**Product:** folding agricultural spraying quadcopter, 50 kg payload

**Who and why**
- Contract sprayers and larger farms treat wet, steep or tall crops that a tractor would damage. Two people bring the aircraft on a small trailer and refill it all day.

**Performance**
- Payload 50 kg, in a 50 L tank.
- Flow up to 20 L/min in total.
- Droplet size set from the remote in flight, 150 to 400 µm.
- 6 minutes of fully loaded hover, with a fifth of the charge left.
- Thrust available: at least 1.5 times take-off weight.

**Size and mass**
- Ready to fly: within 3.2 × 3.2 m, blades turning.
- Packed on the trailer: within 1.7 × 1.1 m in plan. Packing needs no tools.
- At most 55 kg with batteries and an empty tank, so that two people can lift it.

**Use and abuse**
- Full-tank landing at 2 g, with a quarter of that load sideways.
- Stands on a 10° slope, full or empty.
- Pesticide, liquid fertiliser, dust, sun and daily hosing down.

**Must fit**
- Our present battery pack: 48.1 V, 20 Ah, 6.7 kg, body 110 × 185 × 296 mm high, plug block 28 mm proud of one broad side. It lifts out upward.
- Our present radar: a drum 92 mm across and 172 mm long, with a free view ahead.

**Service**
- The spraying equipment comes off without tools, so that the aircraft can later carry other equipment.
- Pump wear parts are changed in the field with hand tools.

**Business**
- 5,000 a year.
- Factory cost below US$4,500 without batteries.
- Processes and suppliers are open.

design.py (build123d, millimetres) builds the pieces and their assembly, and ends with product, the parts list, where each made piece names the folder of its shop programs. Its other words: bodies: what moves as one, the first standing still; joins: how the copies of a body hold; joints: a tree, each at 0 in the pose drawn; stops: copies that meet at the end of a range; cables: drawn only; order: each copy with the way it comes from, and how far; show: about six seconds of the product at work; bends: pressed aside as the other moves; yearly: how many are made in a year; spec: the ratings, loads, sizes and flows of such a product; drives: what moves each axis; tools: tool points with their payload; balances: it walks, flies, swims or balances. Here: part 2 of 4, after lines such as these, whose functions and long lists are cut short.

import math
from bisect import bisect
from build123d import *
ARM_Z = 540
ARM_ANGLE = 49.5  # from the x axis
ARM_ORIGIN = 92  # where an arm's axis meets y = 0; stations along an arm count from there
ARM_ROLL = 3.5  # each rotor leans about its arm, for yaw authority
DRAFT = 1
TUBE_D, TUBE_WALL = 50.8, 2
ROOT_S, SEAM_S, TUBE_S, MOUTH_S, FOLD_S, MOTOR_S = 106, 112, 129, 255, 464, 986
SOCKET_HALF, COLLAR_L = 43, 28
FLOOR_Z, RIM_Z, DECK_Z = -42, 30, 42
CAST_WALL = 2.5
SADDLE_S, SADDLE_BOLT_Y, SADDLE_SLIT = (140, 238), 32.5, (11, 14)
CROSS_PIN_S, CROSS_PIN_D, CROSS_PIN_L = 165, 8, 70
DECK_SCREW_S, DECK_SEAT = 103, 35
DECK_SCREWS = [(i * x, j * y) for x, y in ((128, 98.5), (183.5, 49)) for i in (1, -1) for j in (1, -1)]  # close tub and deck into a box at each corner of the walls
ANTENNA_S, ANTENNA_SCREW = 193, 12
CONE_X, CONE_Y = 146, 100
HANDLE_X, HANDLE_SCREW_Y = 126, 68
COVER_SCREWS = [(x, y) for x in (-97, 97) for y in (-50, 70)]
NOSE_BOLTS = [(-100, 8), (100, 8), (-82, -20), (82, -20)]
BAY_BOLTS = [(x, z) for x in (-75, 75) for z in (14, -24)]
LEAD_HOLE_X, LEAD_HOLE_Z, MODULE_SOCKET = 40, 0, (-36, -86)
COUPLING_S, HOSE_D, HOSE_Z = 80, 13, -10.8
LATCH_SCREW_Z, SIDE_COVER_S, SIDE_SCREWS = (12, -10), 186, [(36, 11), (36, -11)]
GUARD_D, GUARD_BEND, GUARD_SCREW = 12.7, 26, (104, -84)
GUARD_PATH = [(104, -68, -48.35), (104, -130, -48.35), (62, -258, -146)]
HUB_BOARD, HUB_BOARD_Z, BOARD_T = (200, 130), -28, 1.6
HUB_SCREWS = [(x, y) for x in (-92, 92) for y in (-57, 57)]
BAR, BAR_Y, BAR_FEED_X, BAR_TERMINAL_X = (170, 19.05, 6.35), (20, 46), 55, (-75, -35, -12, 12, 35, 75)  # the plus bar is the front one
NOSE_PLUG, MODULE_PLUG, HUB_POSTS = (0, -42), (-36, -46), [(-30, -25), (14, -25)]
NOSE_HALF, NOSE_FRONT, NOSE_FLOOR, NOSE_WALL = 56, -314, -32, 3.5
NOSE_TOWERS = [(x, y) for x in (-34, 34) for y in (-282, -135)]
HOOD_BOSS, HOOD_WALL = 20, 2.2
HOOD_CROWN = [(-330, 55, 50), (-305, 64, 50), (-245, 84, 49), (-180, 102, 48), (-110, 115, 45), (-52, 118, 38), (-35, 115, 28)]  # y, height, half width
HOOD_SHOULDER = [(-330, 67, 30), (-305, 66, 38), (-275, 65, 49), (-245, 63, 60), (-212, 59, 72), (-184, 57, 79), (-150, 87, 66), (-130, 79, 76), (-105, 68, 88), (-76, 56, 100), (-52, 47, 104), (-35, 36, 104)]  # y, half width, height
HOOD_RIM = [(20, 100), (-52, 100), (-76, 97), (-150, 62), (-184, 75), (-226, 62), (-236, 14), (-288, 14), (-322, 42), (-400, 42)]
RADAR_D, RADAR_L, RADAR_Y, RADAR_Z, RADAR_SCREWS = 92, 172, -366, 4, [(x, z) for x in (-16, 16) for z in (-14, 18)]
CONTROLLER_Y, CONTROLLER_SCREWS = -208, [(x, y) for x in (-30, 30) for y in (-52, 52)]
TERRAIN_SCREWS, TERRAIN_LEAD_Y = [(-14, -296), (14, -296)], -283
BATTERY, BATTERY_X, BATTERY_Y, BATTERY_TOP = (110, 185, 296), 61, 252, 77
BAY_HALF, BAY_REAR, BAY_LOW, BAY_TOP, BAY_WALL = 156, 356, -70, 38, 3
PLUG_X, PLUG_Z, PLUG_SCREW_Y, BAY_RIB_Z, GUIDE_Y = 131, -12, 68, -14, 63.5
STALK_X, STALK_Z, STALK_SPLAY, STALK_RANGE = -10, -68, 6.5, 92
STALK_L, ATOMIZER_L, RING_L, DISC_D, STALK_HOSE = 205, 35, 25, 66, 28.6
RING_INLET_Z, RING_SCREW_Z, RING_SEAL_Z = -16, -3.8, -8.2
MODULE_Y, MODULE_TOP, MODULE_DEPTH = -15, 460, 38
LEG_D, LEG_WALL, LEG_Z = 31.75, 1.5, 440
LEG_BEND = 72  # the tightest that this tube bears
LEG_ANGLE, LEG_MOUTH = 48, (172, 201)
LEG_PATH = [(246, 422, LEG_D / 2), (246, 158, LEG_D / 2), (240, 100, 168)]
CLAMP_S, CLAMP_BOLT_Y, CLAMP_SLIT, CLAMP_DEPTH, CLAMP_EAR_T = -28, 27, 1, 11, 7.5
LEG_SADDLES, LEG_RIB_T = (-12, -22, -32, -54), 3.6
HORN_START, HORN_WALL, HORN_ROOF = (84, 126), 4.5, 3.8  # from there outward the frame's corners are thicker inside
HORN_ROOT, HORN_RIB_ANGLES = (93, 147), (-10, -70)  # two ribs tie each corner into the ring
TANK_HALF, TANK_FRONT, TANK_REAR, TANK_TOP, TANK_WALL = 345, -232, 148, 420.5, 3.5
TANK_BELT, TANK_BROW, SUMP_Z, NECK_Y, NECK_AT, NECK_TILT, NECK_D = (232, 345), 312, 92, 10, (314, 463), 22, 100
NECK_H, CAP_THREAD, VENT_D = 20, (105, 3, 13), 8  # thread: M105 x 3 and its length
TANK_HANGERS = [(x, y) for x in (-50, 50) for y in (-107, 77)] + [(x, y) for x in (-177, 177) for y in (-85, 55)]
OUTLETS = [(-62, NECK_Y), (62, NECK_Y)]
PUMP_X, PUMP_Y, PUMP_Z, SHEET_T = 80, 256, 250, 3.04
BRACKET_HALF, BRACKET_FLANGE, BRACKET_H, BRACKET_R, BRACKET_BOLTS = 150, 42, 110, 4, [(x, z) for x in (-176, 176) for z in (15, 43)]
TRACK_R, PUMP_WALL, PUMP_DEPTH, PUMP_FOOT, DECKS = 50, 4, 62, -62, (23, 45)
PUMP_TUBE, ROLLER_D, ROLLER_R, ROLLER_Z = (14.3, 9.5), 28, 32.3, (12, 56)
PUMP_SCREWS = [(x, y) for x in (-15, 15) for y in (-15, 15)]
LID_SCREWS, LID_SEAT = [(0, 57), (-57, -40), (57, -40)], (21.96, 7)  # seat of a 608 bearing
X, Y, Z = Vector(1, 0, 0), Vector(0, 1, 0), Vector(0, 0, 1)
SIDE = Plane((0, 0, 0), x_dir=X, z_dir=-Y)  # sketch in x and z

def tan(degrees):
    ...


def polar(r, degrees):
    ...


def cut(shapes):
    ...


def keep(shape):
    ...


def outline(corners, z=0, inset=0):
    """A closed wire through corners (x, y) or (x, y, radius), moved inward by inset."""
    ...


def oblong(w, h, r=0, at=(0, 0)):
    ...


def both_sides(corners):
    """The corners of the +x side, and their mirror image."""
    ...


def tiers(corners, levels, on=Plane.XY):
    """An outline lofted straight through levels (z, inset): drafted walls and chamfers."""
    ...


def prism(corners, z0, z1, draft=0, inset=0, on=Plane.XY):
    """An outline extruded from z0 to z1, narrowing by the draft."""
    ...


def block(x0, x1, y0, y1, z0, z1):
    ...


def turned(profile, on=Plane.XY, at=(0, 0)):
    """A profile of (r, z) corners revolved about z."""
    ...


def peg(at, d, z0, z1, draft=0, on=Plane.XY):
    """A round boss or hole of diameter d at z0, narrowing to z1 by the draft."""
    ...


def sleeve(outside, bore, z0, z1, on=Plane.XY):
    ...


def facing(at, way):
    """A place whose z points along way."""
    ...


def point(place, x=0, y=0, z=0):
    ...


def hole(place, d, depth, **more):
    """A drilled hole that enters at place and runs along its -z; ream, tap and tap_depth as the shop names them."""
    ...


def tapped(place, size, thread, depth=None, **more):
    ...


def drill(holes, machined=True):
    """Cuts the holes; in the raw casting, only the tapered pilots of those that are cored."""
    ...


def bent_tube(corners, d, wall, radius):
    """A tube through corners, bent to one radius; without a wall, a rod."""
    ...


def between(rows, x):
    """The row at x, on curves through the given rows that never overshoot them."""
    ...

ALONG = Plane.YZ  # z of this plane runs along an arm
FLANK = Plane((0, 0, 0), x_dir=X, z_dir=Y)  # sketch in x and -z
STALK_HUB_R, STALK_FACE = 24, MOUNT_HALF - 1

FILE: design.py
def stalk_notches():
    """The sectors in which the bracket's stop pins run."""
    turn = STALK_RANGE / 2 + 6.9
    return [prism([(0, 0), *[polar(40, middle + turn * k / 2) for k in range(-2, 3)]], STALK_FACE - 3, STALK_FACE + 1, on=FLANK) - peg((0, 0), 36, 0, 40, on=FLANK) for middle in (-90, 90)]


def feed_ring_holes():
    return [hole(facing((-19, 0, RING_INLET_Z), -X), 9, 8), *[hole(facing((0, side * 19, RING_SCREW_Z), Y * side), 3.2, 6) for side in (1, -1)]]


def make_feed_ring(machined=True):
    """Takes the liquid in at the side and lets it down round the shaft onto the disc. The inside is."""
    with BuildPart() as ring:
        add(turned([(6, -RING_L), (16, -RING_L), (18.7, -RING_L + 3), (19, 0), (15.5, 0), (15.05, -0.8), (14.85, -RING_L + 3), (6, -RING_L + 3)]))
        drill(feed_ring_holes(), machined)
    return ring.part


def make_spray_disc():
    rim = DISC_D / 2
    with BuildPart() as disc:
        add(turned([(0, -3), (16, -3), (rim, 0), (rim, 2), (16, -0.5), (4.6, -0.5), (4.4, 5), (0, 5)]))
        add([Rot(0, 0, a) * prism(oblong(11, 1.4, 0, (rim - 6.5, 0)), 0, 3.5, 2) for a in range(0, 360, 15)])
        cut(peg((0, 0), 5.05, -4, 6) & block(-3, 2.03, -3, 3, -4, 6))
    return disc.part


# ---------------------------------------------------------------- centre frame

ARMS = {"front left": (-1, -1), "front right": (1, -1), "rear left": (-1, 1), "rear right": (1, 1)}
REAR = ["rear left", "rear right"]


def arm_place(arm):
    """x along that arm, from where its axis meets y = 0."""
    i, j = ARMS[arm]
    return Pos(i * ARM_ORIGIN, 0) * Rot(0, 0, math.degrees(math.atan2(j * math.sin(math.radians(ARM_ANGLE)), i * math.cos(math.radians(ARM_ANGLE)))))


def hand(arm):
    """1 where the fold's pin stands on the arm's +y side; these rotors turn anticlockwise."""
    return -ARMS[arm][0] * ARMS[arm][1]


def star(length, r):
    """The frame in plan, with its four sockets cut off at that station."""
    corners = []
    for arm in ("rear right", "rear left", "front left", "front right"):
        for s, y, radius in ((ROOT_S, -SOCKET_HALF, 4), (length, -SOCKET_HALF, r), (length, SOCKET_HALF, r), (ROOT_S, SOCKET_HALF, 4)):
            at = point(arm_place(arm), s, y)
            corners.append((at.X, at.Y, radius))
    return corners


ROOT = star(MOUTH_S, 0)
FRAME_SIDE, FRAME_END = ROOT[0][0], ROOT[3][1]


def on_wall(way, across, z, inside=False):
    """A place on the tub's drafted front, rear or side wall, with z pointing out of the wall."""
    reach = FRAME_SIDE if way.X else FRAME_END
    place = Plane(way * (reach - (RIM_Z - z) * tan(DRAFT)) + (Y if way.X else X) * across + Z * z, x_dir=Z.cross(way), z_dir=way - Z * tan(DRAFT)).location
    return place * Pos(0, 0, -CAST_WALL) * Rot(180, 0, 0) if inside else place


def on_socket(arm):
    """On the outer wall of a socket."""
    way = Y * hand(arm)
    return arm_place(arm) * Plane(X * SIDE_COVER_S + way * (SOCKET_HALF - (RIM_Z + 6) * tan(DRAFT)) - Z * 6, x_dir=X, z_dir=way - Z * tan(DRAFT)).location


def tub_room():
    room = tiers(star(MOUTH_S, 4), [(FLOOR_Z + CAST_WALL, CAST_WALL + 3.7), (FLOOR_Z + 5, CAST_WALL + (RIM_Z - FLOOR_Z - 5) * tan(DRAFT)), (RIM_Z + 1, CAST_WALL - tan(DRAFT))])
    return [room, *[arm_place(arm) * prism(tube_notch(RIM_Z + 1), MOUTH_S - 8, MOUTH_S + 2, on=ALONG) for arm in ARMS]]


def tube_notch(top):
    r = TUBE_D / 2
    return [(-r - (top + r) * tan(1.5) + 0.65, top), (-r + 0.65, -r, r - 0.01), (r - 0.65, -r, r - 0.01), (r + (top + r) * tan(1.5) - 0.65, top)]


def tub_holes():
    holes = [hole(on_wall(-Y, x, z), 6.6, 6) for x, z in NOSE_BOLTS] + [hole(on_wall(Y, x, z), 6.6, 6) for x, z in BAY_BOLTS]
    holes += [hole(on_wall(Y, x, LEAD_HOLE_Z), 25, 6) for x in (-LEAD_HOLE_X, LEAD_HOLE_X)] + [hole(on_wall(-Y, 0, 0), 25, 6)]
    holes += [tapped(on_wall(way, 0, z), 4, 9) for way in (X, -X) for z in LATCH_SCREW_Z]
    holes += [tapped(on_socket(arm) * Pos(*at), 4, 9) for arm in REAR for at in SIDE_SCREWS]
    holes += [tapped(Pos(*at, LID_Z), 5, 13, cored=11) for at in DECK_SCREWS]
    return holes + [tapped(Pos(*at, HUB_BOARD_Z), 4, 7.6, 10.6, cored=8) for at in HUB_SCREWS]


def pin_slot(side):
    """The cross pin lies in it at the arm's roll, and takes the arm's pull and twist."""
    return Pos(CROSS_PIN_S, 0) * Rot(side * ARM_ROLL, 0, 0) * prism([(-4.4, 16), (-4.03, -4, 3.9), (4.03, -4, 3.9), (4.4, 16)], -45, 45, on=SIDE)


def tub_wells():
    """Cored from below: the hollows of the deck's posts."""
    return [peg(at, 8.6, FLOOR_Z - 1, 10, 0.7) for at in DECK_SCREWS]


def deck_post(x, y):
    """It stands against the nearer wall."""
    out = Y * math.copysign(1, y) if abs(y) > FRAME_END / 2 else X * math.copysign(1, x)
    return prism([(-6.4, -6.4, 5), (9.4, -6.4), (9.4, 6.4), (-6.4, 6.4, 5)], FLOOR_Z + 2.2, RIM_Z, 0.7, on=Plane((x, y, 0), x_dir=out, z_dir=Z))


def make_frame_tub(machined=True):
    """The lower frame. Saddles."""
    floor, inner = FLOOR_Z + 2.2, SOCKET_HALF - 2.1
    skin = tiers(star(MOUTH_S, 4), [(FLOOR_Z, 4.7), (FLOOR_Z + 3.5, (RIM_Z - FLOOR_Z - 3.5) * tan(DRAFT)), (RIM_Z, 0)])
    saddles = [prism(oblong(3.8, 2 * inner, 0, (s, 0)), floor, -1.5, DRAFT).fuse(*[prism(oblong(14, 14.6, 3, (s, y * (inner - 6.9))), floor, SADDLE_SLIT[0], 0.8) for y in (1, -1)]) for s in SADDLE_S]
    saddles = [saddle - peg((0, 0), TUBE_D, 100, 300, on=ALONG) for saddle in saddles]
    cradles = [prism(oblong(17, 14, 2, (CROSS_PIN_S, y * (inner - 6.2))), floor, 9, DRAFT) for y in (1, -1)]
    reliefs = [prism(oblong(11, 8, 2, (CROSS_PIN_S, y * (inner - 6.2))), FLOOR_Z - 1, -10, 1.5) for y in (1, -1)]
    ways = [peg((s, y), 6.5, FLOOR_Z - 1, SADDLE_SLIT[0] + 1, -0.7) for s in SADDLE_S for y in (-SADDLE_BOLT_Y, SADDLE_BOLT_Y)]
    with BuildPart() as tub:
        add(skin)
        cut(tub_room())
        add([arm_place(arm) * rib for arm in ARMS for rib in [*saddles, *[cradle - pin_slot(hand(arm)) for cradle in cradles]]])
        add([deck_post(*at) for at in DECK_SCREWS])
        keep(skin)
        add([peg(at, 9.5, RIM_Z, LID_Z) for at in DECK_SCREWS])
        cut([arm_place(arm) * tool for arm in ARMS for tool in reliefs + ways] + tub_wells())
        add([prism(oblong(3, 2 * FRAME_END - 4, 0, (x, 0)), floor, HUB_BOARD_Z - 5, 2) for x in (-56, 56)] + [prism(oblong(2 * FRAME_SIDE - 4, 3, 0, (0, y)), floor, HUB_BOARD_Z - 5, 2) for y in (-25, 25)])
        add([peg(at, 10, floor, HUB_BOARD_Z, 2) for at in HUB_SCREWS] + [peg(at, 6, floor, HUB_BOARD_Z - 0.1, 2) for at in HUB_POSTS])
        add([prism(oblong(6, 11, 2, (x * (FRAME_SIDE - 4.6), 0)), floor, 20, 0.6) for x in (-1, 1)])
        add([arm_place(arm) * prism(oblong(11, 6, 2, (SIDE_COVER_S + SIDE_SCREWS[0][0], hand(arm) * (inner - 2.4))), floor, 14, 0.6) for arm in REAR])
        cut([peg((i * CONE_X, j * CONE_Y), 17.2, FLOOR_Z - 1, FLOOR_Z + 4, 2) for i, j in ARMS.values()] + [peg((i * GUARD_SCREW[0], GUARD_SCREW[1]), 5.7, FLOOR_Z - 1, FLOOR_Z + 4, 2) for i in (1, -1)])
        cut([arm_place(arm) * peg((COUPLING_S, 0), 16.6, FLOOR_Z - 1, FLOOR_Z + 4, 2) for arm in REAR] + [peg(MODULE_SOCKET, 18.6, FLOOR_Z - 1, FLOOR_Z + 4, 2)])
        drill(tub_holes(), machined)
    return tub.part


LID_Z = RIM_Z + 0.2


def lid_levels(wall=0):
    """The chamfered section that deck and socket caps share."""
    return [(LID_Z - wall, wall - wall * tan(2)), (LID_Z + 4 - wall / 2, 0.14 + wall), (DECK_Z - wall, 7 + wall * 0.45)]


def cap_room():
    room = tiers(oblong(400, 2 * SOCKET_HALF, 4, (MOUTH_S - 200, 0)), lid_levels(CAST_WALL)) & prism(oblong(400, 200, 0, (SEAM_S + 203, 0)), 20, 50, 0.5)
    return room


def cap_holes():
    bolts = [tapped(facing((s, y, SADDLE_SLIT[1]), -Z), 6, 16, 22, cored=21) for s in SADDLE_S for y in (-SADDLE_BOLT_Y, SADDLE_BOLT_Y)]
    deck = [tapped(Pos(DECK_SCREW_S, 0, DECK_Z - CAST_WALL), 5, 12, cored=7)]
    return bolts + deck + [tapped(Pos(ANTENNA_S + x, y, DECK_Z - 1), 3, 8) for x in (-ANTENNA_SCREW, ANTENNA_SCREW) for y in (-ANTENNA_SCREW, ANTENNA_SCREW)]


def make_socket_cap(machined=True):
    """Clamps an inner arm into the tub. Saddles and lugs are."""
    roof = DECK_Z - 1.5
    with BuildPart() as cap:
        add(tiers(oblong(400, 2 * SOCKET_HALF, 4, (MOUTH_S - 200, 0)), lid_levels()) & prism(oblong(400, 200, 0, (SEAM_S + 200.3, 0)), LID_Z, 50, 1.5))
        cut(cap_room())
        bore, within = peg((0, 0), TUBE_D, 100, 300, on=ALONG), tiers(oblong(600, 2 * SOCKET_HALF), [(0, 1), (LID_Z + 3.5, 1.1), (DECK_Z - 1, 7.4)])
        for s in SADDLE_S:
            add(prism(oblong(3.8, 60, 0, (s, 0)), roof, SADDLE_SLIT[1], DRAFT).fuse(*[peg((s, y), 12.6, roof, SADDLE_SLIT[1], DRAFT) for y in (-SADDLE_BOLT_Y, SADDLE_BOLT_Y)]) & within - bore)
        cut(prism(oblong(8, 4, 0, (SADDLE_S[0], 0)), 20, 29, 2))  # way for the antenna's lead
        tongue = prism([(-25.35, 10), (25.35, 10), (25.95, LID_Z + 4), (-25.95, LID_Z + 4)], 240, 260, on=ALONG) & prism(oblong(3.2, 80, 0, (MOUTH_S - 1.8, 0)), LID_Z + 4, 2, DRAFT)
        add(tongue - bore)
        add(prism(oblong(17, 10.5, 5, (DECK_SCREW_S + 3, 0)), LID_Z, DECK_Z - CAST_WALL, 2))
        add(turned([(5, roof), (23, roof), (21.5, DECK_Z - 6), (13, DECK_Z - 6), (12, DECK_Z - 3.5), (5, DECK_Z - 3.5)], at=(ANTENNA_S, 0)))
        cut([peg((ANTENNA_S, 0), 45, DECK_Z + 1, DECK_Z - 1, 5), peg((ANTENNA_S, 0), 11, DECK_Z + 1, DECK_Z - 5, 2)])
        drill(cap_holes(), machined)
    return cap.part


def deck_room():
    return tiers(star(200, 0), lid_levels(CAST_WALL))


def seams():
    """What the socket caps cover."""
    return [arm_place(arm) * prism(oblong(200, 100, 0, (SEAM_S + 100.3, 0)), 25, 45, -1.5) for arm in ARMS]


def deck_holes():
    handles = [tapped(Pos(x, y, DECK_Z), 6, 14, cored=9.5) for x in (-HANDLE_X, HANDLE_X) for y in (-HANDLE_SCREW_Y, HANDLE_SCREW_Y)]
    return handles + [tapped(Pos(*at, DECK_Z), 4, 10, cored=6) for at in COVER_SCREWS]


DECK_OPENING = (168, 166)


def deck_opening():
    return prism(oblong(*DECK_OPENING, 14), DECK_Z + 1, LID_Z, 1.5)


def deck_wells():
    return [turned([(0, LID_Z), (2.75, LID_Z), (2.85, DECK_SEAT), (5.1, DECK_SEAT), (5.4, DECK_Z + 1), (0, DECK_Z + 1)], at=at) for at in DECK_SCREWS]


def make_frame_deck(machined=True):
    with BuildPart() as deck:
        add(tiers(star(200, 0), lid_levels()))
        cut(deck_room())
        cut(seams())
        add(prism(oblong(*DECK_OPENING, 14), DECK_Z - 1, LID_Z, 2, -3))
        add([peg((x, y), 13, DECK_Z - 1, LID_Z, 2) for x in (-HANDLE_X, HANDLE_X) for y in (-HANDLE_SCREW_Y, HANDLE_SCREW_Y)] + [peg(at, 9.5, DECK_Z - 1, DECK_Z - 8, 2) for at in COVER_SCREWS])
        add([prism(oblong(3, 2 * HANDLE_SCREW_Y - 10, 0, (x, 0)), DECK_Z - 1, LID_Z + 2, 2) for x in (-HANDLE_X, HANDLE_X)])
        add([peg(at, 15.6, DECK_Z, LID_Z, 2) & tiers(star(200, 0), lid_levels(1)) & block(-200, 200, -200, 200, LID_Z, DECK_Z) for at in DECK_SCREWS])
        cut([deck_opening(), *deck_wells()])
        cut([arm_place(arm) * peg((DECK_SCREW_S, 0), 5.5, 38, 45) for arm in ARMS])
        drill(deck_holes(), machined)
    return deck.part


HANDLE_H, HANDLE_HALF, HANDLE_W = 97, 92, 34


def handle_skin(wall=0):
    arch = both_sides([(HANDLE_HALF, -wall), (HANDLE_HALF - 2, 68, 8), (56, HANDLE_H, 8)])
    arch = [(y, z - 6 * bool(wall) * (z <= 0), *r) for y, z, *r in arch]
    return prism(arch, -20, 20, inset=wall, on=ALONG) & tiers(oblong(HANDLE_W, 2 * HANDLE_HALF + 2, 7), [(-wall, wall), (HANDLE_H + 1, 1.6 + wall)])


def handle_opening(wall=0):
    return prism(both_sides([(53, -9), (52.3, 56, 6), (34, 72, 6)]), -30, 30, inset=-wall, on=ALONG)


def handle_room():
    bar = handle_skin(3) & prism(both_sides([(51.3, 40), (50.6, 110)]), -30, 30, on=ALONG)
    return [handle_skin(3) & prism([(y * 55, -5), (y * 56.1, 110), (y * 120, 110), (y * 120, -5)], -30, 30, on=ALONG) for y in (1, -1)] + [bar]


def handle_screw_wells():
    return [peg((0, y), 10.6, 4, HANDLE_H + 1, -0.55) for y in (-HANDLE_SCREW_Y, HANDLE_SCREW_Y)]


def make_handle():
    with BuildPart() as handle:
        add(handle_skin())
        cut([handle_opening(), *handle_room()])
        for y in (-HANDLE_SCREW_Y, HANDLE_SCREW_Y):
            add(peg((0, y), 15, 0, HANDLE_H, -0.6) & handle_skin(1.5) & block(-20, 20, -100, 100, 0, 110))
        cut(handle_screw_wells() + [peg((0, y), 6.6, -1, 5) for y in (-HANDLE_SCREW_Y, HANDLE_SCREW_Y)])
    return handle.part


COVER_BASE = both_sides([(84, -100, 8), (107, -72, 8), (107, 88, 8), (88, 104, 8)])
COVER_CROWN = both_sides([(46, -72, 8), (56, -58, 8), (58, 58, 8), (50, 74, 8)])
COVER_H, COVER_WALL = 54, 2.5


def cover_skin(wall=0):
    """A low plinth, and sloping sides up to a flat crown."""
    return Solid.make_loft([outline(COVER_BASE, -wall, wall - 0.1 * bool(wall)), outline(COVER_BASE, 14 - 0.4 * wall, 0.6 + wall), outline(COVER_CROWN, COVER_H - wall, 0.4 * wall)], ruled=True)


def cover_room():
    return cover_skin(COVER_WALL).cut(*[prism(oblong(30, 16.6, 8, (x + math.copysign(6.7, x), y)), -3, 50, -2) for x, y in COVER_SCREWS])


def make_top_cover():
    with BuildPart() as cover:
        add(cover_skin())
        cut(cover_room())
        cut([prism(oblong(30, 11.4, 5.5, (x + math.copysign(9.3, x), y)), 3, 50, -2) for x, y in COVER_SCREWS] + [peg(at, 4.5, -1, 4) for at in COVER_SCREWS])
        cut(prism(oblong(76, 60, 6, (0, -82)), 60, 30, 2))  # the notch under the nose cover
    return cover.part


def make_side_cover():
    """The lid on a rear socket's outer wall."""
    with BuildPart() as lid:
        add(tiers(oblong(110, 50, 5, (-7, 0)), [(0, 0), (4, 0.2), (7, 3)]))
        cut(side_cover_room())
        add([peg(at, 10, 5, 0, DRAFT) for at in SIDE_SCREWS])
        cut([peg(at, 4.5, -1, 8) for at in SIDE_SCREWS] + [peg(at, 8.4, 8, 3.5, 2) for at in SIDE_SCREWS] + [prism(oblong(76, 24, 4, (-14, 0)), 8, 6, 30)])
    return lid.part


def side_cover_room():
    return prism(oblong(103, 43, 2, (-7, 0)), -1, 3.4, 12)


GUARD_CORNERS = [*GUARD_PATH, *[(-x, y, z) for x, y, z in GUARD_PATH[::-1]]]


def guard_holes():
    return [hole(Pos(i * GUARD_SCREW[0], GUARD_SCREW[1], FLOOR_Z), 5.5, GUARD_D + 2) for i in (1, -1)]


def make_guard_loop():
    with BuildPart() as loop:
        add(bent_tube(GUARD_CORNERS, GUARD_D, None, GUARD_BEND))
        drill(guard_holes())
    return loop.part


def make_hub_board():
    with BuildPart() as board:
        add(prism(oblong(*HUB_BOARD, 4), 0, BOARD_T))
        cut([peg(at, 4.3, -1, 3) for at in HUB_SCREWS] + [peg((x, y), 5.3, -1, 3) for x in (-BAR_FEED_X, BAR_FEED_X) for y in BAR_Y])
    return board.part


def bar_holes():
    return [tapped(Pos(x, 0, BAR[2]), 5, 8.5, 10) for x in (*BAR_TERMINAL_X, -BAR_FEED_X, BAR_FEED_X)]


def make_bus_bar():
    with BuildPart() as bar:
        add(block(-BAR[0] / 2, BAR[0] / 2, -BAR[1] / 2, BAR[1] / 2, 0, BAR[2]))
        drill(bar_holes())
    return bar.part

# ---------------------------------------------------------------- nose

NOSE_PLAN = both_sides([(NOSE_HALF - 4, NOSE_FRONT, 8), (NOSE_HALF - 3, -FRAME_END + 20)])
NOSE_RIM = [(-330, 36), (-300, 40), (-225, 60), (-80, 60)]
FLANGE_T, FLANGE_TOP = 4.4, [(113, 21), (66, 25), (53.4, 61)]


def nose_flange_place():
    return on_wall(-Y, 0, 0)


def behind_nose():
    """All that lies behind the nose frame's flange, or above its rim."""
    over = [prism([*[(i * x, z) for x, z in FLANGE_TOP], (i * 200, 61), (i * 200, 21)], -1, FLANGE_T) for i in (1, -1)]
    return [*[nose_flange_place() * shape for shape in (block(-200, 200, -100, 100, -60, 0), *over)], prism([*NOSE_RIM, (-80, 150), (-330, 150)], -200, 200, on=ALONG)]


def nose_room():
    return prism(NOSE_PLAN, 70, NOSE_FLOOR + 3, DRAFT, NOSE_WALL) - prism(oblong(200, 40, 0, (0, -FRAME_END + 16.3)), NOSE_FLOOR, 75, 0.6)


def on_nose_front(x, z, inside=False):
    place = Plane((x, NOSE_FRONT + (70 - z) * tan(DRAFT), z), x_dir=X, z_dir=-Y - Z * tan(DRAFT)).location
    return place * Pos(0, 0, -NOSE_WALL) * Rot(180, 0, 0) if inside else place


def nose_holes():
    flange = [hole(on_wall(-Y, x, z) * Pos(0, 0, FLANGE_T), 6.6, 7) for x, z in NOSE_BOLTS] + [hole(on_wall(-Y, 0, 0, True) * Pos(0, 0, -CAST_WALL), 25, 7)]
    return flange + [hole(on_nose_front(x, z), 4.5, 6) for x, z in RADAR_SCREWS] + [hole(on_nose_front(0, 2), 13, 6)]


def nose_panels(side, depth=-1.2):
    """Long sunken panels in a side wall."""
    wall = Plane((side * (NOSE_HALF - 3.5 - 70 * tan(DRAFT)), -208, 0), x_dir=Y, z_dir=X * side - Z * tan(DRAFT))
    return [prism(oblong(164, 17, 3, (0, side * z)), 2, depth, 15, on=wall) for z in (-17, 4, 25)]


def tower_wells():
    """Through these the driver reaches the nose cover's screws from below."""
    return [peg(at, 13, NOSE_FLOOR - 1, tower_top(at[1]) - 3, 0.6) for at in NOSE_TOWERS]


def make_nose_frame(machined=True):
    with BuildPart() as nose:
        add(prism(NOSE_PLAN, 70, NOSE_FLOOR, DRAFT))
        add(nose_flange_place() * prism(both_sides([(92, NOSE_FLOOR + 0.2), *FLANGE_TOP]), 0, FLANGE_T))
        cut([nose_room(), *behind_nose()])
        add([peg(at, 18, NOSE_FLOOR + 1, tower_top(at[1]), 0.6) for at in NOSE_TOWERS])
        add([peg((x, CONTROLLER_Y + y), 8, NOSE_FLOOR + 1, NOSE_FLOOR + 14, DRAFT) for x, y in CONTROLLER_SCREWS])
        cut(tower_wells() + [peg(at, 4.5, 0, 100) for at in NOSE_TOWERS])
        cut([peg((x, CONTROLLER_Y + y), 3, NOSE_FLOOR + 15, NOSE_FLOOR + 3, 0.6) for x, y in CONTROLLER_SCREWS] + [peg(at, 4.5, NOSE_FLOOR - 1, NOSE_FLOOR + 4) for at in TERRAIN_SCREWS])
        cut([peg((0, TERRAIN_LEAD_Y), 12, NOSE_FLOOR - 1, NOSE_FLOOR + 4), *nose_panels(1), *nose_panels(-1)])
        drill(nose_holes(), machined)
    return nose.part


def hood_skin(wall=0):
    """The red cover: a long crowned hood with bevelled shoulders, a blunt front and a wing each side."""
    sections = []
    for y, side, shoulder in HOOD_SHOULDER:
        _, crown, top = between(HOOD_CROWN, y)
        corners = both_sides([(side + 3, -10), (side, shoulder, 5), (top, crown - 3, 5), (0, crown, top * top / 4)])
        sections.append(SIDE.location * outline(corners, -y, wall * 1.08))
    ends = prism([(-327, -20), (-325, 45), (-312, 53), (-270, 125), (-41, 125), (-36, 98), (-35.5, -20)], -100, 100, inset=wall, on=ALONG)
    return Solid.make_loft(sections, ruled=True) & ends


def tower_top(y):
    return round(between(HOOD_CROWN, y)[1]) - HOOD_BOSS


def under_hood():
    return prism([*HOOD_RIM, (HOOD_RIM[-1][0], -60), (HOOD_RIM[0][0], -60)], -150, 150, on=ALONG)


def make_nose_cover():
    with BuildPart() as hood:
        add(hood_skin())
        cut([hood_skin(HOOD_WALL), under_hood()])
        for x, y in NOSE_TOWERS:
            add(peg((x, y), 8, tower_top(y), tower_top(y) + 30, -DRAFT) & hood_skin(HOOD_WALL / 2))
            cut(peg((x, y), 3.55, tower_top(y) - 1, tower_top(y) + 13, 0.6))
        cut(prism(oblong(54, 24, 5, (0, -42)), 125, 116.4, 20))  # badge recess
    return hood.part


# ---------------------------------------------------------------- battery bay

BAY_PLAN = both_sides([(116, FRAME_END - (RIM_Z - BAY_LOW) * tan(DRAFT), 5), (BAY_HALF, 168, 10), (BAY_HALF, BAY_REAR, 12)])


def bay_room():
    return prism(BAY_PLAN, BAY_LOW - 1, BAY_TOP - BAY_WALL, DRAFT, BAY_WALL - tan(DRAFT))


def bay_holes():
    inside = lambda x, z: on_wall(Y, x, z) * Pos(0, 0, BAY_WALL)
    return [hole(inside(x, z), 6.6, 6) for x, z in BAY_BOLTS] + [hole(inside(x, LEAD_HOLE_Z), 25, 6) for x in (-LEAD_HOLE_X, LEAD_HOLE_X)]


def bay_skirt():
    """The skirt is deepest beside the packs' front edge, and rises toward the rear."""
    return prism([(190, BAY_LOW), (BAY_REAR + 10, BAY_LOW + 34), (BAY_REAR + 10, BAY_LOW - 20), (190, BAY_LOW - 20)], -200, 200, on=ALONG)


def pack_guides():
    """Ribs on all four sides of each pack, between its corner bumpers. A pack hangs on its plug block and leans on the outer ones, which run on to the wall."""
    w, l = BATTERY[0] / 2 - 1.8, BATTERY[1] / 2 - 1.8
    plans = [oblong(3, 6, 0, (x, j * (l + 3))) for x in (-8, 8) for j in (1, -1)] + [oblong(6.4, 3, 0, (-w - 3.2, y)) for y in (-GUIDE_Y, GUIDE_Y)]
    reach = BAY_HALF - BAY_WALL - BATTERY_X - w
    ribs = [prism(plan, BAY_TOP, BAY_TOP - 24, 0.5) for plan in plans] + [prism(oblong(reach, 3, 0, (w + reach / 2, y)), BAY_TOP, BAY_RIB_Z, 0.5) for y in (-GUIDE_Y, GUIDE_Y)]
    return [Pos(side * BATTERY_X, BATTERY_Y) * Rot(0, 0, 90 - 90 * side) * rib for side in (1, -1) for rib in ribs]


def make_battery_bay(machined=True):
    w, l, _ = BATTERY
    with BuildPart() as bay:
        add(prism(BAY_PLAN, BAY_LOW, BAY_TOP, DRAFT))
        cut([bay_room(), bay_skirt(), prism(oblong(250, 10, 0, (0, FRAME_END - 4.5)), RIM_Z - 1, BAY_TOP + 1, -DRAFT)])  # the last clears the deck
        add(prism(oblong(3.6, l + 12, 0, (0, BATTERY_Y + 3)), BAY_TOP - 1, BAY_RIB_Z, 0.5))  # divider
        for side in (1, -1):
            add([prism(oblong(3, 46, 0, (side * x, FRAME_END + 22)), BAY_TOP - 1, BAY_RIB_Z, 0.5) & prism(BAY_PLAN, BAY_LOW, BAY_TOP, DRAFT, 1) for x in (14, 100)])
            add([peg((side * PLUG_X, BATTERY_Y + y), 11, BAY_TOP - 1, BAY_TOP - 16, DRAFT) for y in (-PLUG_SCREW_Y, PLUG_SCREW_Y)])
            add(prism(oblong(44, 4, 1.5, (side * BATTERY_X, BATTERY_Y + l / 2 + 4)), BAY_TOP - 1, BAY_TOP + 30, 0.8))  # guide tabs
            cut([prism(oblong(w + 2, l + 2, 10, (side * BATTERY_X, BATTERY_Y)), BAY_TOP - 4, BAY_TOP + 1, -3), prism(oblong(36, 116, 3, (side * (PLUG_X - 2), BATTERY_Y)), BAY_TOP - 4, BAY_TOP + 1, -3)])
            cut([peg((side * PLUG_X, BATTERY_Y + y), 4.1, BAY_TOP + 1, BAY_TOP - 17, 0.6) for y in (-PLUG_SCREW_Y, PLUG_SCREW_Y)])
        add(pack_guides())
        drill(bay_holes(), machined)
    return bay.part


# ---------------------------------------------------------------- spray module

def leg_socket(i, j):
    """At the mouth of a corner socket, x pointing out along the leg, in the module frame's coordinates."""
    return Pos(i * LEG_MOUTH[0], j * LEG_MOUTH[1], LEG_Z - MODULE_TOP) * Rot(0, 0, math.degrees(math.atan2(j * math.sin(math.radians(LEG_ANGLE)), i * math.cos(math.radians(LEG_ANGLE)))))


def module_plan():
    mouth = [point(leg_socket(1, 1), s, y) for s, y in ((-34, -22), (0, -22), (0, 22), (-92, 22))]
    quarter = [(mouth[0].X, mouth[0].Y, 6), (mouth[1].X, mouth[1].Y, 3), (mouth[2].X, mouth[2].Y, 3), (mouth[3].X, mouth[3].Y - 0, 10)]
    return both_sides([*[(x, -y, r) for x, y, r in quarter[::-1]], *quarter])


MODULE_WINDOW = oblong(250, 208, 30)
MODULE_CONES = [(i * CONE_X, j * CONE_Y - MODULE_Y) for i, j in ARMS.values()]
MODULE_LUGS = [(x, y - MODULE_Y) for x, y in TANK_HANGERS]
CONE_RING_D, CONE_RING_T = (44, 17), 12
PEDESTAL = ARM_Z + FLOOR_Z - CONE_RING_T + 0.5 - MODULE_TOP  # the draw latches squeeze the rings by 0.5
HOOK_X, HOOK_Y, HOOK_Z, HOOK_TIP = 201, 10, -12, 209
HORN_LOW = MODULE_TOP - MODULE_DEPTH - LEG_Z  # the frame's lower edge, from a leg's axis
CLAMP_TOP = HORN_LOW - CLAMP_SLIT


def horn_stiffeners():
    """The thicker skin of the four corners, and the ribs that lead the legs' moments into the ring"""
    hollow, shapes = prism(module_plan(), -MODULE_DEPTH - 1, -HORN_ROOF, 1.2, HORN_WALL), []
    for i, j in ARMS.values():
        shapes.append(prism(oblong(120, 120, 0, (i * (HORN_START[0] + 60), j * (HORN_START[1] + 60))), -MODULE_DEPTH - 1, 0, -2) - hollow)
        for x, y in (polar(1, angle) for angle in HORN_RIB_ANGLES):
            shapes.append(prism(oblong(90, LEG_RIB_T, 0, (35, 0)), 0, 8 - MODULE_DEPTH, DRAFT, on=Plane((i * HORN_ROOT[0], j * HORN_ROOT[1]), x_dir=(i * x, j * y), z_dir=Z)))
    return shapes


def module_room():
    ring = prism(module_plan(), -MODULE_DEPTH - 1, -3, 1.2, CAST_WALL) - prism(MODULE_WINDOW, -MODULE_DEPTH - 2, 0, -1.2, -CAST_WALL)
    notches = [leg_socket(i, j) * prism([(-16.3, -20), (16.3, -20), (15.75, LEG_D / 2, 15.7), (-15.75, LEG_D / 2, 15.7)], -8, 2, on=ALONG) for i, j in ARMS.values()]
    return [ring.cut(*horn_stiffeners()), *notches, *[turned([(0, -4), (12.5, -4), (11.5, PEDESTAL - 3), (5.5, PEDESTAL - 3), (3.5, PEDESTAL + 19), (0, PEDESTAL + 19)], at=at) for at in MODULE_CONES]]


def hook_blanks():
    """Two gussets on each side, for the bail of a draw latch"""
    return [prism(oblong(HOOK_TIP - 163, 5.6, 1, (i * (HOOK_TIP + 163) / 2, y - MODULE_Y)), -MODULE_DEPTH, -2, DRAFT) for i in (1, -1) for y in (-HOOK_Y, HOOK_Y)]


def module_reliefs():
    """What lies under the hooks."""
    under = [(168, -MODULE_DEPTH - 1), (168, -MODULE_DEPTH), (HOOK_X - 3, HOOK_Z - 3), (HOOK_X - 2, HOOK_Z), (HOOK_X + 2, HOOK_Z), (HOOK_X + 3, HOOK_Z - 3), (HOOK_TIP + 1, HOOK_Z - 3), (HOOK_TIP + 1, -MODULE_DEPTH - 1)]
    sides = [prism([(i * x, z) for x, z in under], -100, 100, on=SIDE) for i in (1, -1)]
    return [blank & sides[k // 2] for k, blank in enumerate(hook_blanks())]


def horn_ear():
    """The boss of a clamp screw at the foot of a socket's wall, with a gusset on each side of the screw's head."""
    slope = prism([(19.5, -1), (CLAMP_BOLT_Y + 3, -1), (20.8, 16.5), (19.5, 16.5)], -12, 12, on=ALONG)
    with BuildPart() as ear:
        add(prism(oblong(19, 14, 3, (0, CLAMP_BOLT_Y - 1)), HORN_LOW, 0, 1.5))
        add([prism(oblong(3.4, 20, 0, (x, CLAMP_BOLT_Y)), -2, 18, DRAFT) & slope for x in (-6.7, 6.7)])
        cut(peg((0, CLAMP_BOLT_Y), 5.5, HORN_LOW - 1, 1, -0.6))
    return ear.part


def make_module_frame():
    """A channel ring, open below, with a leg socket at each corner and four cones that locate the platform."""
    low, ear = -MODULE_DEPTH, horn_ear()
    with BuildPart() as frame:
        add(tiers(module_plan(), [(low, 0), (-3, 0.7), (0, 3)]))
        cut(prism(MODULE_WINDOW, low - 1, 1, -1.2))
        add([turned([(0, -1), (15.5, -1), (14.5, PEDESTAL), (8.3, PEDESTAL), (8, PEDESTAL + 15), (5.5, PEDESTAL + 22, 2), (0, PEDESTAL + 22)], at=at) for at in MODULE_CONES])
        for x, y in MODULE_LUGS:
            inward = Vector(-math.copysign(1, x), 0) if abs(x) > 100 else Vector(0, math.copysign(1, y))
            add(prism(oblong(26, 18, 6, (x + 4 * inward.X, y)) if inward.X else oblong(18, 26, 6, (x, y + 4 * inward.Y)), low, low + 5, 3))
        add(hook_blanks())
        cut(module_room())
        for i, j in ARMS.values():
            place, bore = leg_socket(i, j), peg((0, 0), LEG_D, -70, 5, on=ALONG)
            add([place * (prism(oblong(LEG_RIB_T, 40, 0, (s, 0)), 18.5, 1, DRAFT) - bore) for s in LEG_SADDLES])
            add([place * Pos(CLAMP_S, 0) * Rot(0, 0, turn) * ear for turn in (0, 180)])
        cut(module_reliefs())
        add([prism(oblong(3, 40, 0, (x, j * 125.8)), -2, low + 8, DRAFT) for x in (-25, 25) for j in (1, -1)] + [prism(oblong(37.6, 3, 0, (i * 145.2, y)), -2, low + 8, DRAFT) for y in (-40, -MODULE_Y - HOOK_Y, -MODULE_Y + HOOK_Y, 50) for i in (1, -1)])
        cut([peg(at, 6.6, low - 1, low + 6) for at in MODULE_LUGS])
    return frame.part


def leg_clamp_seat():
    return peg((0, 0), LEG_D, -20, 20, on=ALONG)


def leg_clamp_holes():
    return [tapped(Pos(0, y, CLAMP_TOP), 5, 12, cored=6) for y in (-CLAMP_BOLT_Y, CLAMP_BOLT_Y)]


def make_leg_clamp(machined=True):
    """A bridge under the socket, cored from below; its saddle rises between the socket's walls. The screws take 2.5 N m."""
    low, end = CLAMP_TOP - CLAMP_DEPTH, CLAMP_BOLT_Y + 6.5
    step = [(CLAMP_BOLT_Y - 9, low - 1), (CLAMP_BOLT_Y - 3.5, CLAMP_TOP - CLAMP_EAR_T), (end + 1, CLAMP_TOP - CLAMP_EAR_T), (end + 1, low - 1)]
    with BuildPart() as clamp:
        add(prism(both_sides([(7, -end, 6), (13, -17, 10), (13, 17, 10), (7, end, 6)]), CLAMP_TOP, low, 2))
        add(tiers(oblong(22, 32, 1), [(CLAMP_TOP, -1), (CLAMP_TOP + 1.5, 0), (-8, 0.3)]))
        cut(prism(both_sides([(6, 5.5 - CLAMP_BOLT_Y, 3), (8.5, -15, 6), (8.5, 15, 6), (6, CLAMP_BOLT_Y - 5.5, 3)]), low, CLAMP_TOP - CAST_WALL, 3))
        cut([prism([(side * y, z) for y, z in step], -20, 20, on=ALONG) for side in (1, -1)])  # the ends stay clear of the tank
        cut(leg_clamp_seat())
        drill(leg_clamp_holes(), machined)
    return clamp.part


def leg_corners():
    """One side's leg: out of a socket, down to a foot, up in an arch under the tank, and back the same way."""
    socket = Pos(0, 0, MODULE_TOP) * leg_socket(1, 1)
    half = [tuple(point(socket, -62)), tuple(point(socket, 56)), *LEG_PATH]
    return [*[(x, -y, z) for x, y, z in half], *half[::-1]]


def make_leg():
    with BuildPart() as leg:
        add(bent_tube(leg_corners(), LEG_D, LEG_WALL, LEG_BEND))
    return leg.part


def neck_place(side):
    """At the top of the moulded stub that a threaded neck is welded onto."""
    return Pos(side * NECK_AT[0], NECK_Y, NECK_AT[1]) * Rot(0, side * NECK_TILT, 0) * Pos(0, 0, -NECK_H)


def softened(body, r, wall):
    """All sharp edges rounded; on the inner skin, a wall further in."""
    for hollow, radius in ((True, r + wall), (False, r - wall)):
        edges = []
        for edge in body.edges():
            at = edge.position_at(0.5)
            normals = [face.normal_at(at) for face in body.faces() if any(edge.is_same(e) for e in face.edges())]
            n, m = normals[0], normals[-1]
            if n.get_angle(m) > 2 and body.is_inside(at + (n - m).normalized() * 0.3) == hollow:
                edges.append(edge)
        body = body.fillet(radius, edges)
    return body


def tank_skin(wall=0):
    """The tank's outside, or with wall its inside: a belt with a scooped chin, shoulders with a ledge under the nose, a floor that falls to the sump, and two necks."""
    low, high = TANK_BELT
    front = both_sides([(102, SUMP_Z), (112, 134), (TANK_HALF, low), (TANK_HALF, high), (264, TANK_TOP)])
    side = [(-58, SUMP_Z), (100, SUMP_Z), (TANK_REAR, low - 8), (TANK_REAR, high + 20), (TANK_REAR - 24, TANK_TOP), (TANK_FRONT + 48, TANK_TOP), (TANK_FRONT, TANK_BROW), (TANK_FRONT, low + 6)]
    body = softened((prism(front, -300, 300, inset=wall, on=SIDE) & prism(side, -400, 400, inset=wall, on=ALONG)).solid(), 16, wall)
    chin = tiers(oblong(142, 300), [(-wall, -0.24 * wall), (40, -78 - 2.18 * wall)], Plane((0, TANK_FRONT, 268), x_dir=X, z_dir=(0, -3, -2)))
    ledge = prism([(-260, 360), (-170, 364), (-132, 440), (-260, 440)], -300, 300, inset=-wall, on=ALONG) & prism(both_sides([(125, 340), (215, 450)]), -300, 300, inset=-wall, on=SIDE)
    r = NECK_D / 2 - wall
    necks = [neck_place(i) * turned([(0, -110), (r, -110), (r, -wall, 3 if wall else 5), (0, -wall)]) for i in (1, -1)]
    drain = turned([(0, 52 + wall), (22 - wall, 52 + wall, 10 - wall), (30 - wall, 100), (0, 100)], at=(0, NECK_Y))
    return softened((body - chin - ledge).solid().fuse(*necks, drain), 6, wall)


FILLER_D = 80


def tank_holes():
    holes = [hole(Pos(*at, TANK_TOP), 9, 8) for at in TANK_HANGERS] + [hole(Pos(0, NECK_Y, TANK_TOP), 25, 8)]
    return holes + [hole(facing((x, TANK_REAR, PUMP_Z + z), Y), 9, 8) for x, z in BRACKET_BOLTS] + [hole(facing((*at, SUMP_Z), -Z), 20, 8) for at in OUTLETS]


def make_tank(machined=True):
    with BuildPart() as tank:
        add(tank_skin())
        cut(tank_skin(TANK_WALL))
        if machined:
            cut([neck_place(i) * peg((0, 0), FILLER_D, -6, 1) for i in (1, -1)])
        drill(tank_holes(), machined)
    return tank.part


CAP_SEAL, CAP_SKIRT, CAP_ROOF = 1.6, 17, 2.2  # the seal's squeezed height
CAP_BORE = CAP_THREAD[0] - 1.08 * CAP_THREAD[1]


def filler_cap_room(machined=False):
    """Moulded plain; the thread is cut"""
    major, minor, end = CAP_THREAD[0] / 2, CAP_BORE / 2, CAP_THREAD[2] - CAP_SKIRT
    wall = [(major, -CAP_SKIRT - 1), (major, end), (minor, end)] if machined else [(minor + 0.1, -CAP_SKIRT - 1), (minor - 0.07, end)]
    return turned([(0, -CAP_SKIRT - 1), *wall, (minor - 0.12, CAP_SEAL), (0, CAP_SEAL)])


def make_filler_cap(machined=True):
    r, top = CAP_THREAD[0] / 2 + 2.2, CAP_SEAL + CAP_ROOF
    with BuildPart() as cap:
        add(turned([(0, -CAP_SKIRT), (r + 0.2, -CAP_SKIRT), (r - 0.3, CAP_SEAL + 1), (r - 2, top + 0.8), (23, top + 0.8), (22, top), (0, top)]))
        add([Rot(0, 0, a) * prism(oblong(3.4, 16, 1.5, (r, 0)), -CAP_SKIRT, -1, 3) for a in range(0, 360, 30)])
        cut([filler_cap_room(machined), peg((0, 0), VENT_D, 0, 6)])
    return cap.part


CAP_SEAL_D, CAP_SEAL_T = (102, 88), 2


def make_cap_seal():
    with BuildPart() as seal:
        add(sleeve(*CAP_SEAL_D, 0, CAP_SEAL_T))
    return seal.part


def make_cone_ring():
    with BuildPart() as ring:
        add(sleeve(*CONE_RING_D, 0, CONE_RING_T))
    return ring.part


# ---------------------------------------------------------------- pumps

BRACKET_DEPTH = PUMP_Y - TANK_REAR - 1.5


def make_pump_bracket():
    """A hat section; z = 0 is the face that carries the pumps, and the flanges lie on the tank."""
    t, r, foot = SHEET_T, BRACKET_R, -BRACKET_DEPTH
    half = [(BRACKET_HALF - t, -t, r), (BRACKET_HALF - t, foot, r + t), (BRACKET_HALF + BRACKET_FLANGE, foot), (BRACKET_HALF + BRACKET_FLANGE, foot + t), (BRACKET_HALF, foot + t, r), (BRACKET_HALF, 0, r + t)]
    with BuildPart() as bracket:
        add(prism(both_sides(half), -BRACKET_H / 2, BRACKET_H / 2, on=SIDE))
        cut([peg((x, 0), 23, -5, 1) for x in (-PUMP_X, PUMP_X)] + [peg((i * PUMP_X + x, y), 5.5, -5, 1) for i in (1, -1) for x, y in PUMP_SCREWS])
        cut([peg(at, 6.6, foot - 1, foot + 5) for at in BRACKET_BOLTS])
    return bracket.part


PUMP_TUBE_R = TRACK_R - PUMP_TUBE[0] / 2


def pump_plan(wall=0):
    r = TRACK_R + wall
    return both_sides([(r, PUMP_FOOT - wall, 1 + wall), (r, r, r - 0.01)])


def pump_room():
    return prism(pump_plan(), PUMP_WALL, PUMP_DEPTH + 1, -0.5)


def pump_holes():
    return [hole(facing((i * PUMP_TUBE_R, PUMP_FOOT - PUMP_WALL - 1, z), -Y), 14.5, 8) for i in (1, -1) for z in DECKS]


def make_pump_housing(machined=True):
    with BuildPart() as housing:
        add(prism(pump_plan(PUMP_WALL), 0, PUMP_DEPTH, -0.5))
        add([peg(at, 9, 0, PUMP_DEPTH, -0.5) for at in LID_SCREWS])
        cut([pump_room(), peg((0, 0), 22.2, -1, 5), *[peg(at, 5.5, -1, 5) for at in PUMP_SCREWS]])
        cut([peg(at, 3.6, PUMP_DEPTH + 1, PUMP_DEPTH - 16, 0.6) for at in LID_SCREWS] + [peg(at, 4.6, -1, PUMP_DEPTH - 20, 0.5) for at in LID_SCREWS])
        drill(pump_holes(), machined)
    return housing.part


def pump_lid_room(machined=False):
    low, high = (LID_SEAT[0] / 2, LID_SEAT[0] / 2) if machined else (LID_SEAT[0] / 2 - 0.3, LID_SEAT[0] / 2 - 0.5)
    return turned([(0, -4), (low, -4), (high, LID_SEAT[1]), (9, LID_SEAT[1]), (8.9, 9), (0, 9)])


def make_pump_lid(machined=True):
    with BuildPart() as lid:
        add([prism(pump_plan(PUMP_WALL + 0.5), 0, 3, 2), *[peg(at, 10.5, 0, 3, 2) for at in LID_SCREWS], peg((0, 0), 28.5, 0, 12, 2)])
        add([Rot(0, 0, a) * prism(oblong(38, 2.2, 0, (31, 0)), 2, 8, 2) for a in range(0, 360, 60)])
        add(prism(pump_plan(), 0, -2, 2, -0.35) - prism(pump_plan(), 1, -3, -2, 2))  # spigot
        cut([pump_lid_room(machined), *[peg(at, 4.5, -1, 4) for at in LID_SCREWS]])
    return lid.part


CARRIER_BACK, CARRIER_BOSS = 5.5, 5  # the hub is the rotor's end stop, and keeps the pins' bosses off the lid


def make_roller_carrier():
    """Two face each other on the shaft's flat, between its shoulder and the lid's bearing, and shut the rollers' pins in."""
    reach, pins = (ROLLER_Z[1] - ROLLER_Z[0]) / 2, [polar(ROLLER_R, a) for a in (0, 120, 240)]
    with BuildPart() as carrier:
        add([peg((0, 0), 92, 0, -3.5, 2), peg((0, 0), 15.5, 0, reach, DRAFT), peg((0, 0), 12, 0, -CARRIER_BACK, DRAFT), *[peg(at, 10.5, 0, -CARRIER_BOSS, 2) for at in pins]])
        cut([peg((0, 0), 8.05, -7, 7) & block(-5, 3.03, -5, 5, -7, 7), peg((0, 0), 8.4, 5.5, reach + 1, -DRAFT), *[peg(at, 5.95, -3.2, 1) for at in pins]])
    return carrier.part


ROLLER = (ROLLER_D, 6.2, ROLLER_Z[1] - ROLLER_Z[0] - 0.6)


def make_pump_roller():
    """Its bore is packed with silicone grease, and again with each new tube."""
    with BuildPart() as roller:
        add(sleeve(ROLLER[0], ROLLER[1], 0, ROLLER[2]))
    return roller.part


# ---------------------------------------------------------------- bought parts

HEADS = {"ISO4762": {3: (5.5, 3), 4: (7, 4), 5: (8.5, 5), 6: (10, 6), 8: (13, 8)}, "ISO7380": {3: (5.7, 1.65), 4: (7.6, 2.2), 5: (9.5, 2.75), 6: (10.5, 3.3), 8: (14, 4.4)},
         "TAPPING": {2.9: (5.5, 2.4), 3.5: (6.6, 2.9), 4.2: (8, 3.5), 4.8: (9.1, 4)}}
NUTS = {5: (8, 6.2), 6: (10, 7), 8: (13, 9.2)}


def hexagon(across):
    return [polar(across / math.sqrt(3), a) for a in range(0, 360, 60)]


def make_screw(standard, d, length):
    head, high = HEADS[standard][d]
    top = [(head / 2, 0.9 * high), (0.45 * head, high)] if standard == "ISO4762" else [(head / 2, 0.2 * high), (0.42 * head, 0.62 * high), (0.24 * head, high)]
    tip = [(0.1 * d, -length), (d / 2, 0.8 * d - length)] if standard == "TAPPING" else [(0.4 * d, -length), (d / 2, 0.1 * d - length)]
    with BuildPart() as screw:
        add(turned([(0, -length), *tip, (d / 2, 0), (head / 2, 0), *top, (0, high)]))
        cut(prism(hexagon(0.62 * d), 0.45 * high, high + 1))
    return screw.part


def make_lock_nut(d):
    across, high = NUTS[d]
    with BuildPart() as nut:
        add([prism(hexagon(across), 0, 0.75 * high), peg((0, 0), 0.92 * across, 0, high)])
        cut(peg((0, 0), d, -1, high + 1))
    return nut.part


def make_ring(outside, bore, high):
    return sleeve(outside, bore, 0, high)


def make_o_ring(bore, cord):
    return Solid.make_torus((bore + cord) / 2, cord / 2)


def make_dowel(d, length):
    return turned([(0, 0), (0.4 * d, 0), (d / 2, 0.1 * d), (d / 2, length - 0.1 * d), (0.4 * d, length), (0, length)])


def make_flanged_bush(bore, flange, length):
    r = bore / 2
    return turned([(r + 0.02, 0.95), (flange / 2, 0.95), (flange / 2, 0), (r + 1.025, 0), (r + 1.025, 1.5 - length), (r + 0.8, 1 - length), (r + 0.02, 1 - length)])


def make_rivet_nut():
    """Closed at its end, as set in the tank's wall."""
    return turned([(3, 1.5), (6.5, 1.5), (6.5, 0), (4.5, 0), (4.5, -TANK_WALL), (6, -TANK_WALL), (6, -6), (4.4, -6), (4.4, -20), (0, -20), (0, -18), (3, -18)])


def make_ring_terminal():
    with BuildPart() as lug:
        add([prism(oblong(17, 11, 5, (3, 0)), 0, 1.5), peg((0, 4), 8, 9, 21, on=Plane((0, 0, 0), x_dir=Y, z_dir=X))])
        cut(peg((0, 0), 5.3, -1, 3))
    return lug.part


def make_lead_grommet():
    return turned([(2.4, 1.5), (5.5, 1.5), (5.5, 0), (4.15, 0), (4.15, -2.6), (4.5, -2.6), (3.8, -4), (2.4, -4)])


def make_insert():
    return sleeve(6, 5, -6, 0)


def make_thumb_screw():
    """Holds a stalk's bracket; its collar lifts the knurled head off the bracket, so that fingers can grip it."""
    return turned([(0, -25), (2, -25), (2.5, -24.5), (2.5, 0), (5, 0), (5, 7.5), (10, 7.5), (10, 11.5), (0, 11.5)])


def make_grommet():
    """Through the tub's wall and the wall bolted to it."""
    return turned([(9.5, -4.5), (15, -4.5), (15, -CAST_WALL), (12.8, -CAST_WALL), (12.8, BAY_WALL + 0.1), (13.4, BAY_WALL + 0.1), (12, BAY_WALL + 2.5), (9.5, BAY_WALL + 2.5)])


def make_fold_grommet():
    return turned([(14.8, -1.8, 1), (17, -1.8), (18.2, -0.6), (17.8, -0.6), (18.1, 4), (21, 4), (21, 6), (14.8, 6, 1)])


def make_panel_nut(d):
    return prism(hexagon(d + 4), 0, 4) - peg((0, 0), d, -1, 5)


def make_ear_clamp(d):
    """As crimped on a hose of that diameter."""
    with BuildPart() as clamp:
        add([peg((0, 0), d + 0.8, 0, 7), prism(oblong(4, 5, 1, (d / 2 + 1.5, 0)), 0, 7)])
        cut([peg((0, 0), d - 0.4, -1, 8), prism(oblong(1.8, 3.8, 0.5, (d / 2 + 2, 0)), -1, 8)])
    return clamp.part


def make_hose_ferrule():
    """As crimped: its collar grips the fitting, and its sleeve the hose."""
    return turned([(5.19, 0), (7, 0), (7, 13), (6.4, 13), (6.4, 1.5), (5.19, 1.5)])


def make_filler_neck():
    """Spin-welded onto the tank's stub, z = 0."""
    r, end = CAP_THREAD[0] / 2, NECK_H + CAP_THREAD[2] - CAP_SKIRT - 1
    return turned([(38, -4), (FILLER_D / 2, -4), (FILLER_D / 2, 0), (49, 0), (r, 2), (r, end - 1), (r - 2, end), (r - 2, NECK_H), (46, NECK_H), (48, 12), (48, 4), (38, 2.5)])


def make_vent_valve():
    """A duckbill that lets air in as the tank empties, and no liquid out. z = 0 is the cap's top."""
    r = VENT_D / 2
    return turned([(3, 0.8), (7, 0.8), (7, 0), (r + 0.2, 0), (r + 0.2, -CAP_ROOF), (r + 0.7, -CAP_ROOF), (r - 0.2, -5), (1.2, -13), (0, -13), (0, -12), (3, -5)])


def make_tank_pad():
    """Stuck along the top of a leg's arch; x points to the tank."""
    return sleeve(LEG_D + 6, LEG_D, -45, 45) & prism([(0, 0), polar(40, -40), polar(40, 40)], -50, 50)


def antenna_base():
    add(peg((0, 0), 44, 0, 3))
    cut([peg((x, y), 3.4, -1, 4) for x in (-ANTENNA_SCREW, ANTENNA_SCREW) for y in (-ANTENNA_SCREW, ANTENNA_SCREW)])


def make_link_antenna():
    with BuildPart() as antenna:
        antenna_base()
        add(turned([(0, 3), (13, 3), (13, 14), (14, 15), (14, 22), (11.5, 25), (11, 66, 3), (0, 66)]))
    return antenna.part


def make_satellite_antenna():
    with BuildPart() as antenna:
        add(turned([(0, 0), (22, 0), (22, 3, 1), (0, 3)]))
    return antenna.part


def make_radar():
    """In the place of the nose frame's front wall: z forward, y up."""
    middle = NOSE_FRONT - RADAR_Y + 1
    with BuildPart() as radar:
        add(turned([(0, -RADAR_L / 2), (RADAR_D / 2, -RADAR_L / 2, 5), (RADAR_D / 2, RADAR_L / 2, 5), (0, RADAR_L / 2)], Plane((0, RADAR_Z, middle), z_dir=X)))
        add(prism(oblong(60, 50, 5, (0, 2)), 0, 20))
        cut([peg(at, 4, -1, 10) for at in RADAR_SCREWS])
    return radar.part


def make_terrain_radar():
    with BuildPart() as radar:
        add(tiers(oblong(130, 84, 8, (0, -345)), [(-82, 4), (-76, 0), (-52, 0), (-48, 3)]))
        add(prism([(-330, -50), (-305, -50), (-276, -40), (-276, NOSE_FLOOR), (-310, NOSE_FLOOR), (-312, -44)], -22, 22, on=ALONG))
        add(turned([(0, -90), (6, -90), (8, -81), (0, -81)], at=(-36, -368)))  # the downward camera's lens
        cut([peg(at, 4, NOSE_FLOOR + 1, NOSE_FLOOR - 10) for at in TERRAIN_SCREWS] + [peg((x, -350), 4, -83, -72) for x in CAMERA_SCREW_X])
    return radar.part


CAMERA_SCREW_X = (6, 46)


def make_camera():
    with BuildPart() as camera:
        add([block(-6, 58, -378, -342, -84, -82), *[prism([(-392, -82), (-360, -82), (-362, -108, 6), (-384, -116, 3)], x, x + 2, on=ALONG) for x in (-6, 56)]])
        add(tiers(oblong(60, 28, 5, (26, -98)), [(362, 0), (390, 0), (394, 3)], SIDE))
        add(prism(oblong(30, 26, 4, (26, -98)), 390, 398, 5, on=SIDE))
        cut([peg((26, -98), 12, 399, 396, 20, SIDE), *[peg((x, -350), 4.5, -85, -81) for x in CAMERA_SCREW_X]])
    return camera.part


def make_flight_controller():
    with BuildPart() as unit:
        add([prism(oblong(72, 116, 5), 0, 3), prism(oblong(76, 90, 6), 0, 38)])
        add([block(x - 1, x + 1, -40, 40, 38, 44) for x in range(-30, 31, 6)])
        cut([peg(at, 3.8, -1, 4) for at in CONTROLLER_SCREWS])
    return unit.part


def battery_case():
    w, l, h = BATTERY
    return prism(oblong(w - 4, l - 4, 8), 3 - h, -3)


def make_battery_guard():
    """The black frame of a pack: corner bumpers, the rails between them, and the handle."""
    w, l, h = BATTERY
    with BuildPart() as guard:
        add([tiers(oblong(30, 30, 9, (i * (w / 2 - 15), j * (l / 2 - 15))), levels) for i, j in ARMS.values() for levels in ([(-34, 4), (-24, 0), (-4, 0), (0, 4)], [(-h, 4), (4 - h, 0), (24 - h, 0), (34 - h, 4)])])
        add([prism(oblong(13, 13, 6, (i * (w / 2 - 7.5), j * (l / 2 - 7.5))), 20 - h, -20) for i, j in ARMS.values()])
        add([prism(oblong(w - 30, 12, 0, (0, j * (l / 2 - 12))), -4, -1) for j in (1, -1)])
        add(prism(both_sides([(84, -4), (84, 8, 3), (50, 9), (28, 21, 20)]), 2, 24, on=ALONG) - prism(both_sides([(48, -3), (26, 14, 18)]), 0, 26, on=ALONG))
        cut(battery_case())
    return guard.part

def make_battery():
    """z = 0 is its top; the plug block stands on the +x side."""
    w, l, _ = BATTERY
    plug_low = PLUG_Z - BATTERY_TOP
    with BuildPart() as pack:
        add(battery_case())
        add(prism([(w / 2 - 3, plug_low), (w / 2 + 28, plug_low), (w / 2 + 28, -42), (w / 2 + 8, -14), (w / 2 - 3, -14)], -52, 52, on=SIDE))
        cut([prism(oblong(16, 62, 7, (39, 0)), -4, 0), prism(oblong(44, 110, 6, (-24, 0)), -5, 0)])
        cut([block(x - 6, x + 6, j * (l / 2 - 4), j * l, -z, -z - 5) for j in (1, -1) for x in (-34, 34) for z in (*range(70, 95, 12), *range(150, 260, 12))])
        cut([block(x - 2, x + 2, j * (l / 2 - 4), j * l, -z, -z - 24) for j in (1, -1) for x in (-16, 0, 16) for z in (72, 150, 182, 214, 246)])
        cut([prism(oblong(5, 5, 0, (y, -z)), w / 2 - 4, w / 2, on=ALONG) for k, z in enumerate(range(112, 260, 18)) for y in range(-63 + 9 * (k % 2), 64, 18)])
    return pack.part


def make_battery_socket():
    """Hangs from the bay's deck, z = 0; the pack's plug block stands on its floor."""
    floor = PLUG_Z - BAY_TOP
    with BuildPart() as socket:
        add([block(-12, 15, -56.5, 56.5, floor - 24, 3), block(-9, 9, -PLUG_SCREW_Y - 9, PLUG_SCREW_Y + 9, 0, 3)])
        cut([block(-20, 20, -52.5, 52.5, floor, 4), *[peg((0, y), 5.2, -1, 4) for y in (-PLUG_SCREW_Y, PLUG_SCREW_Y)]])
    return socket.part
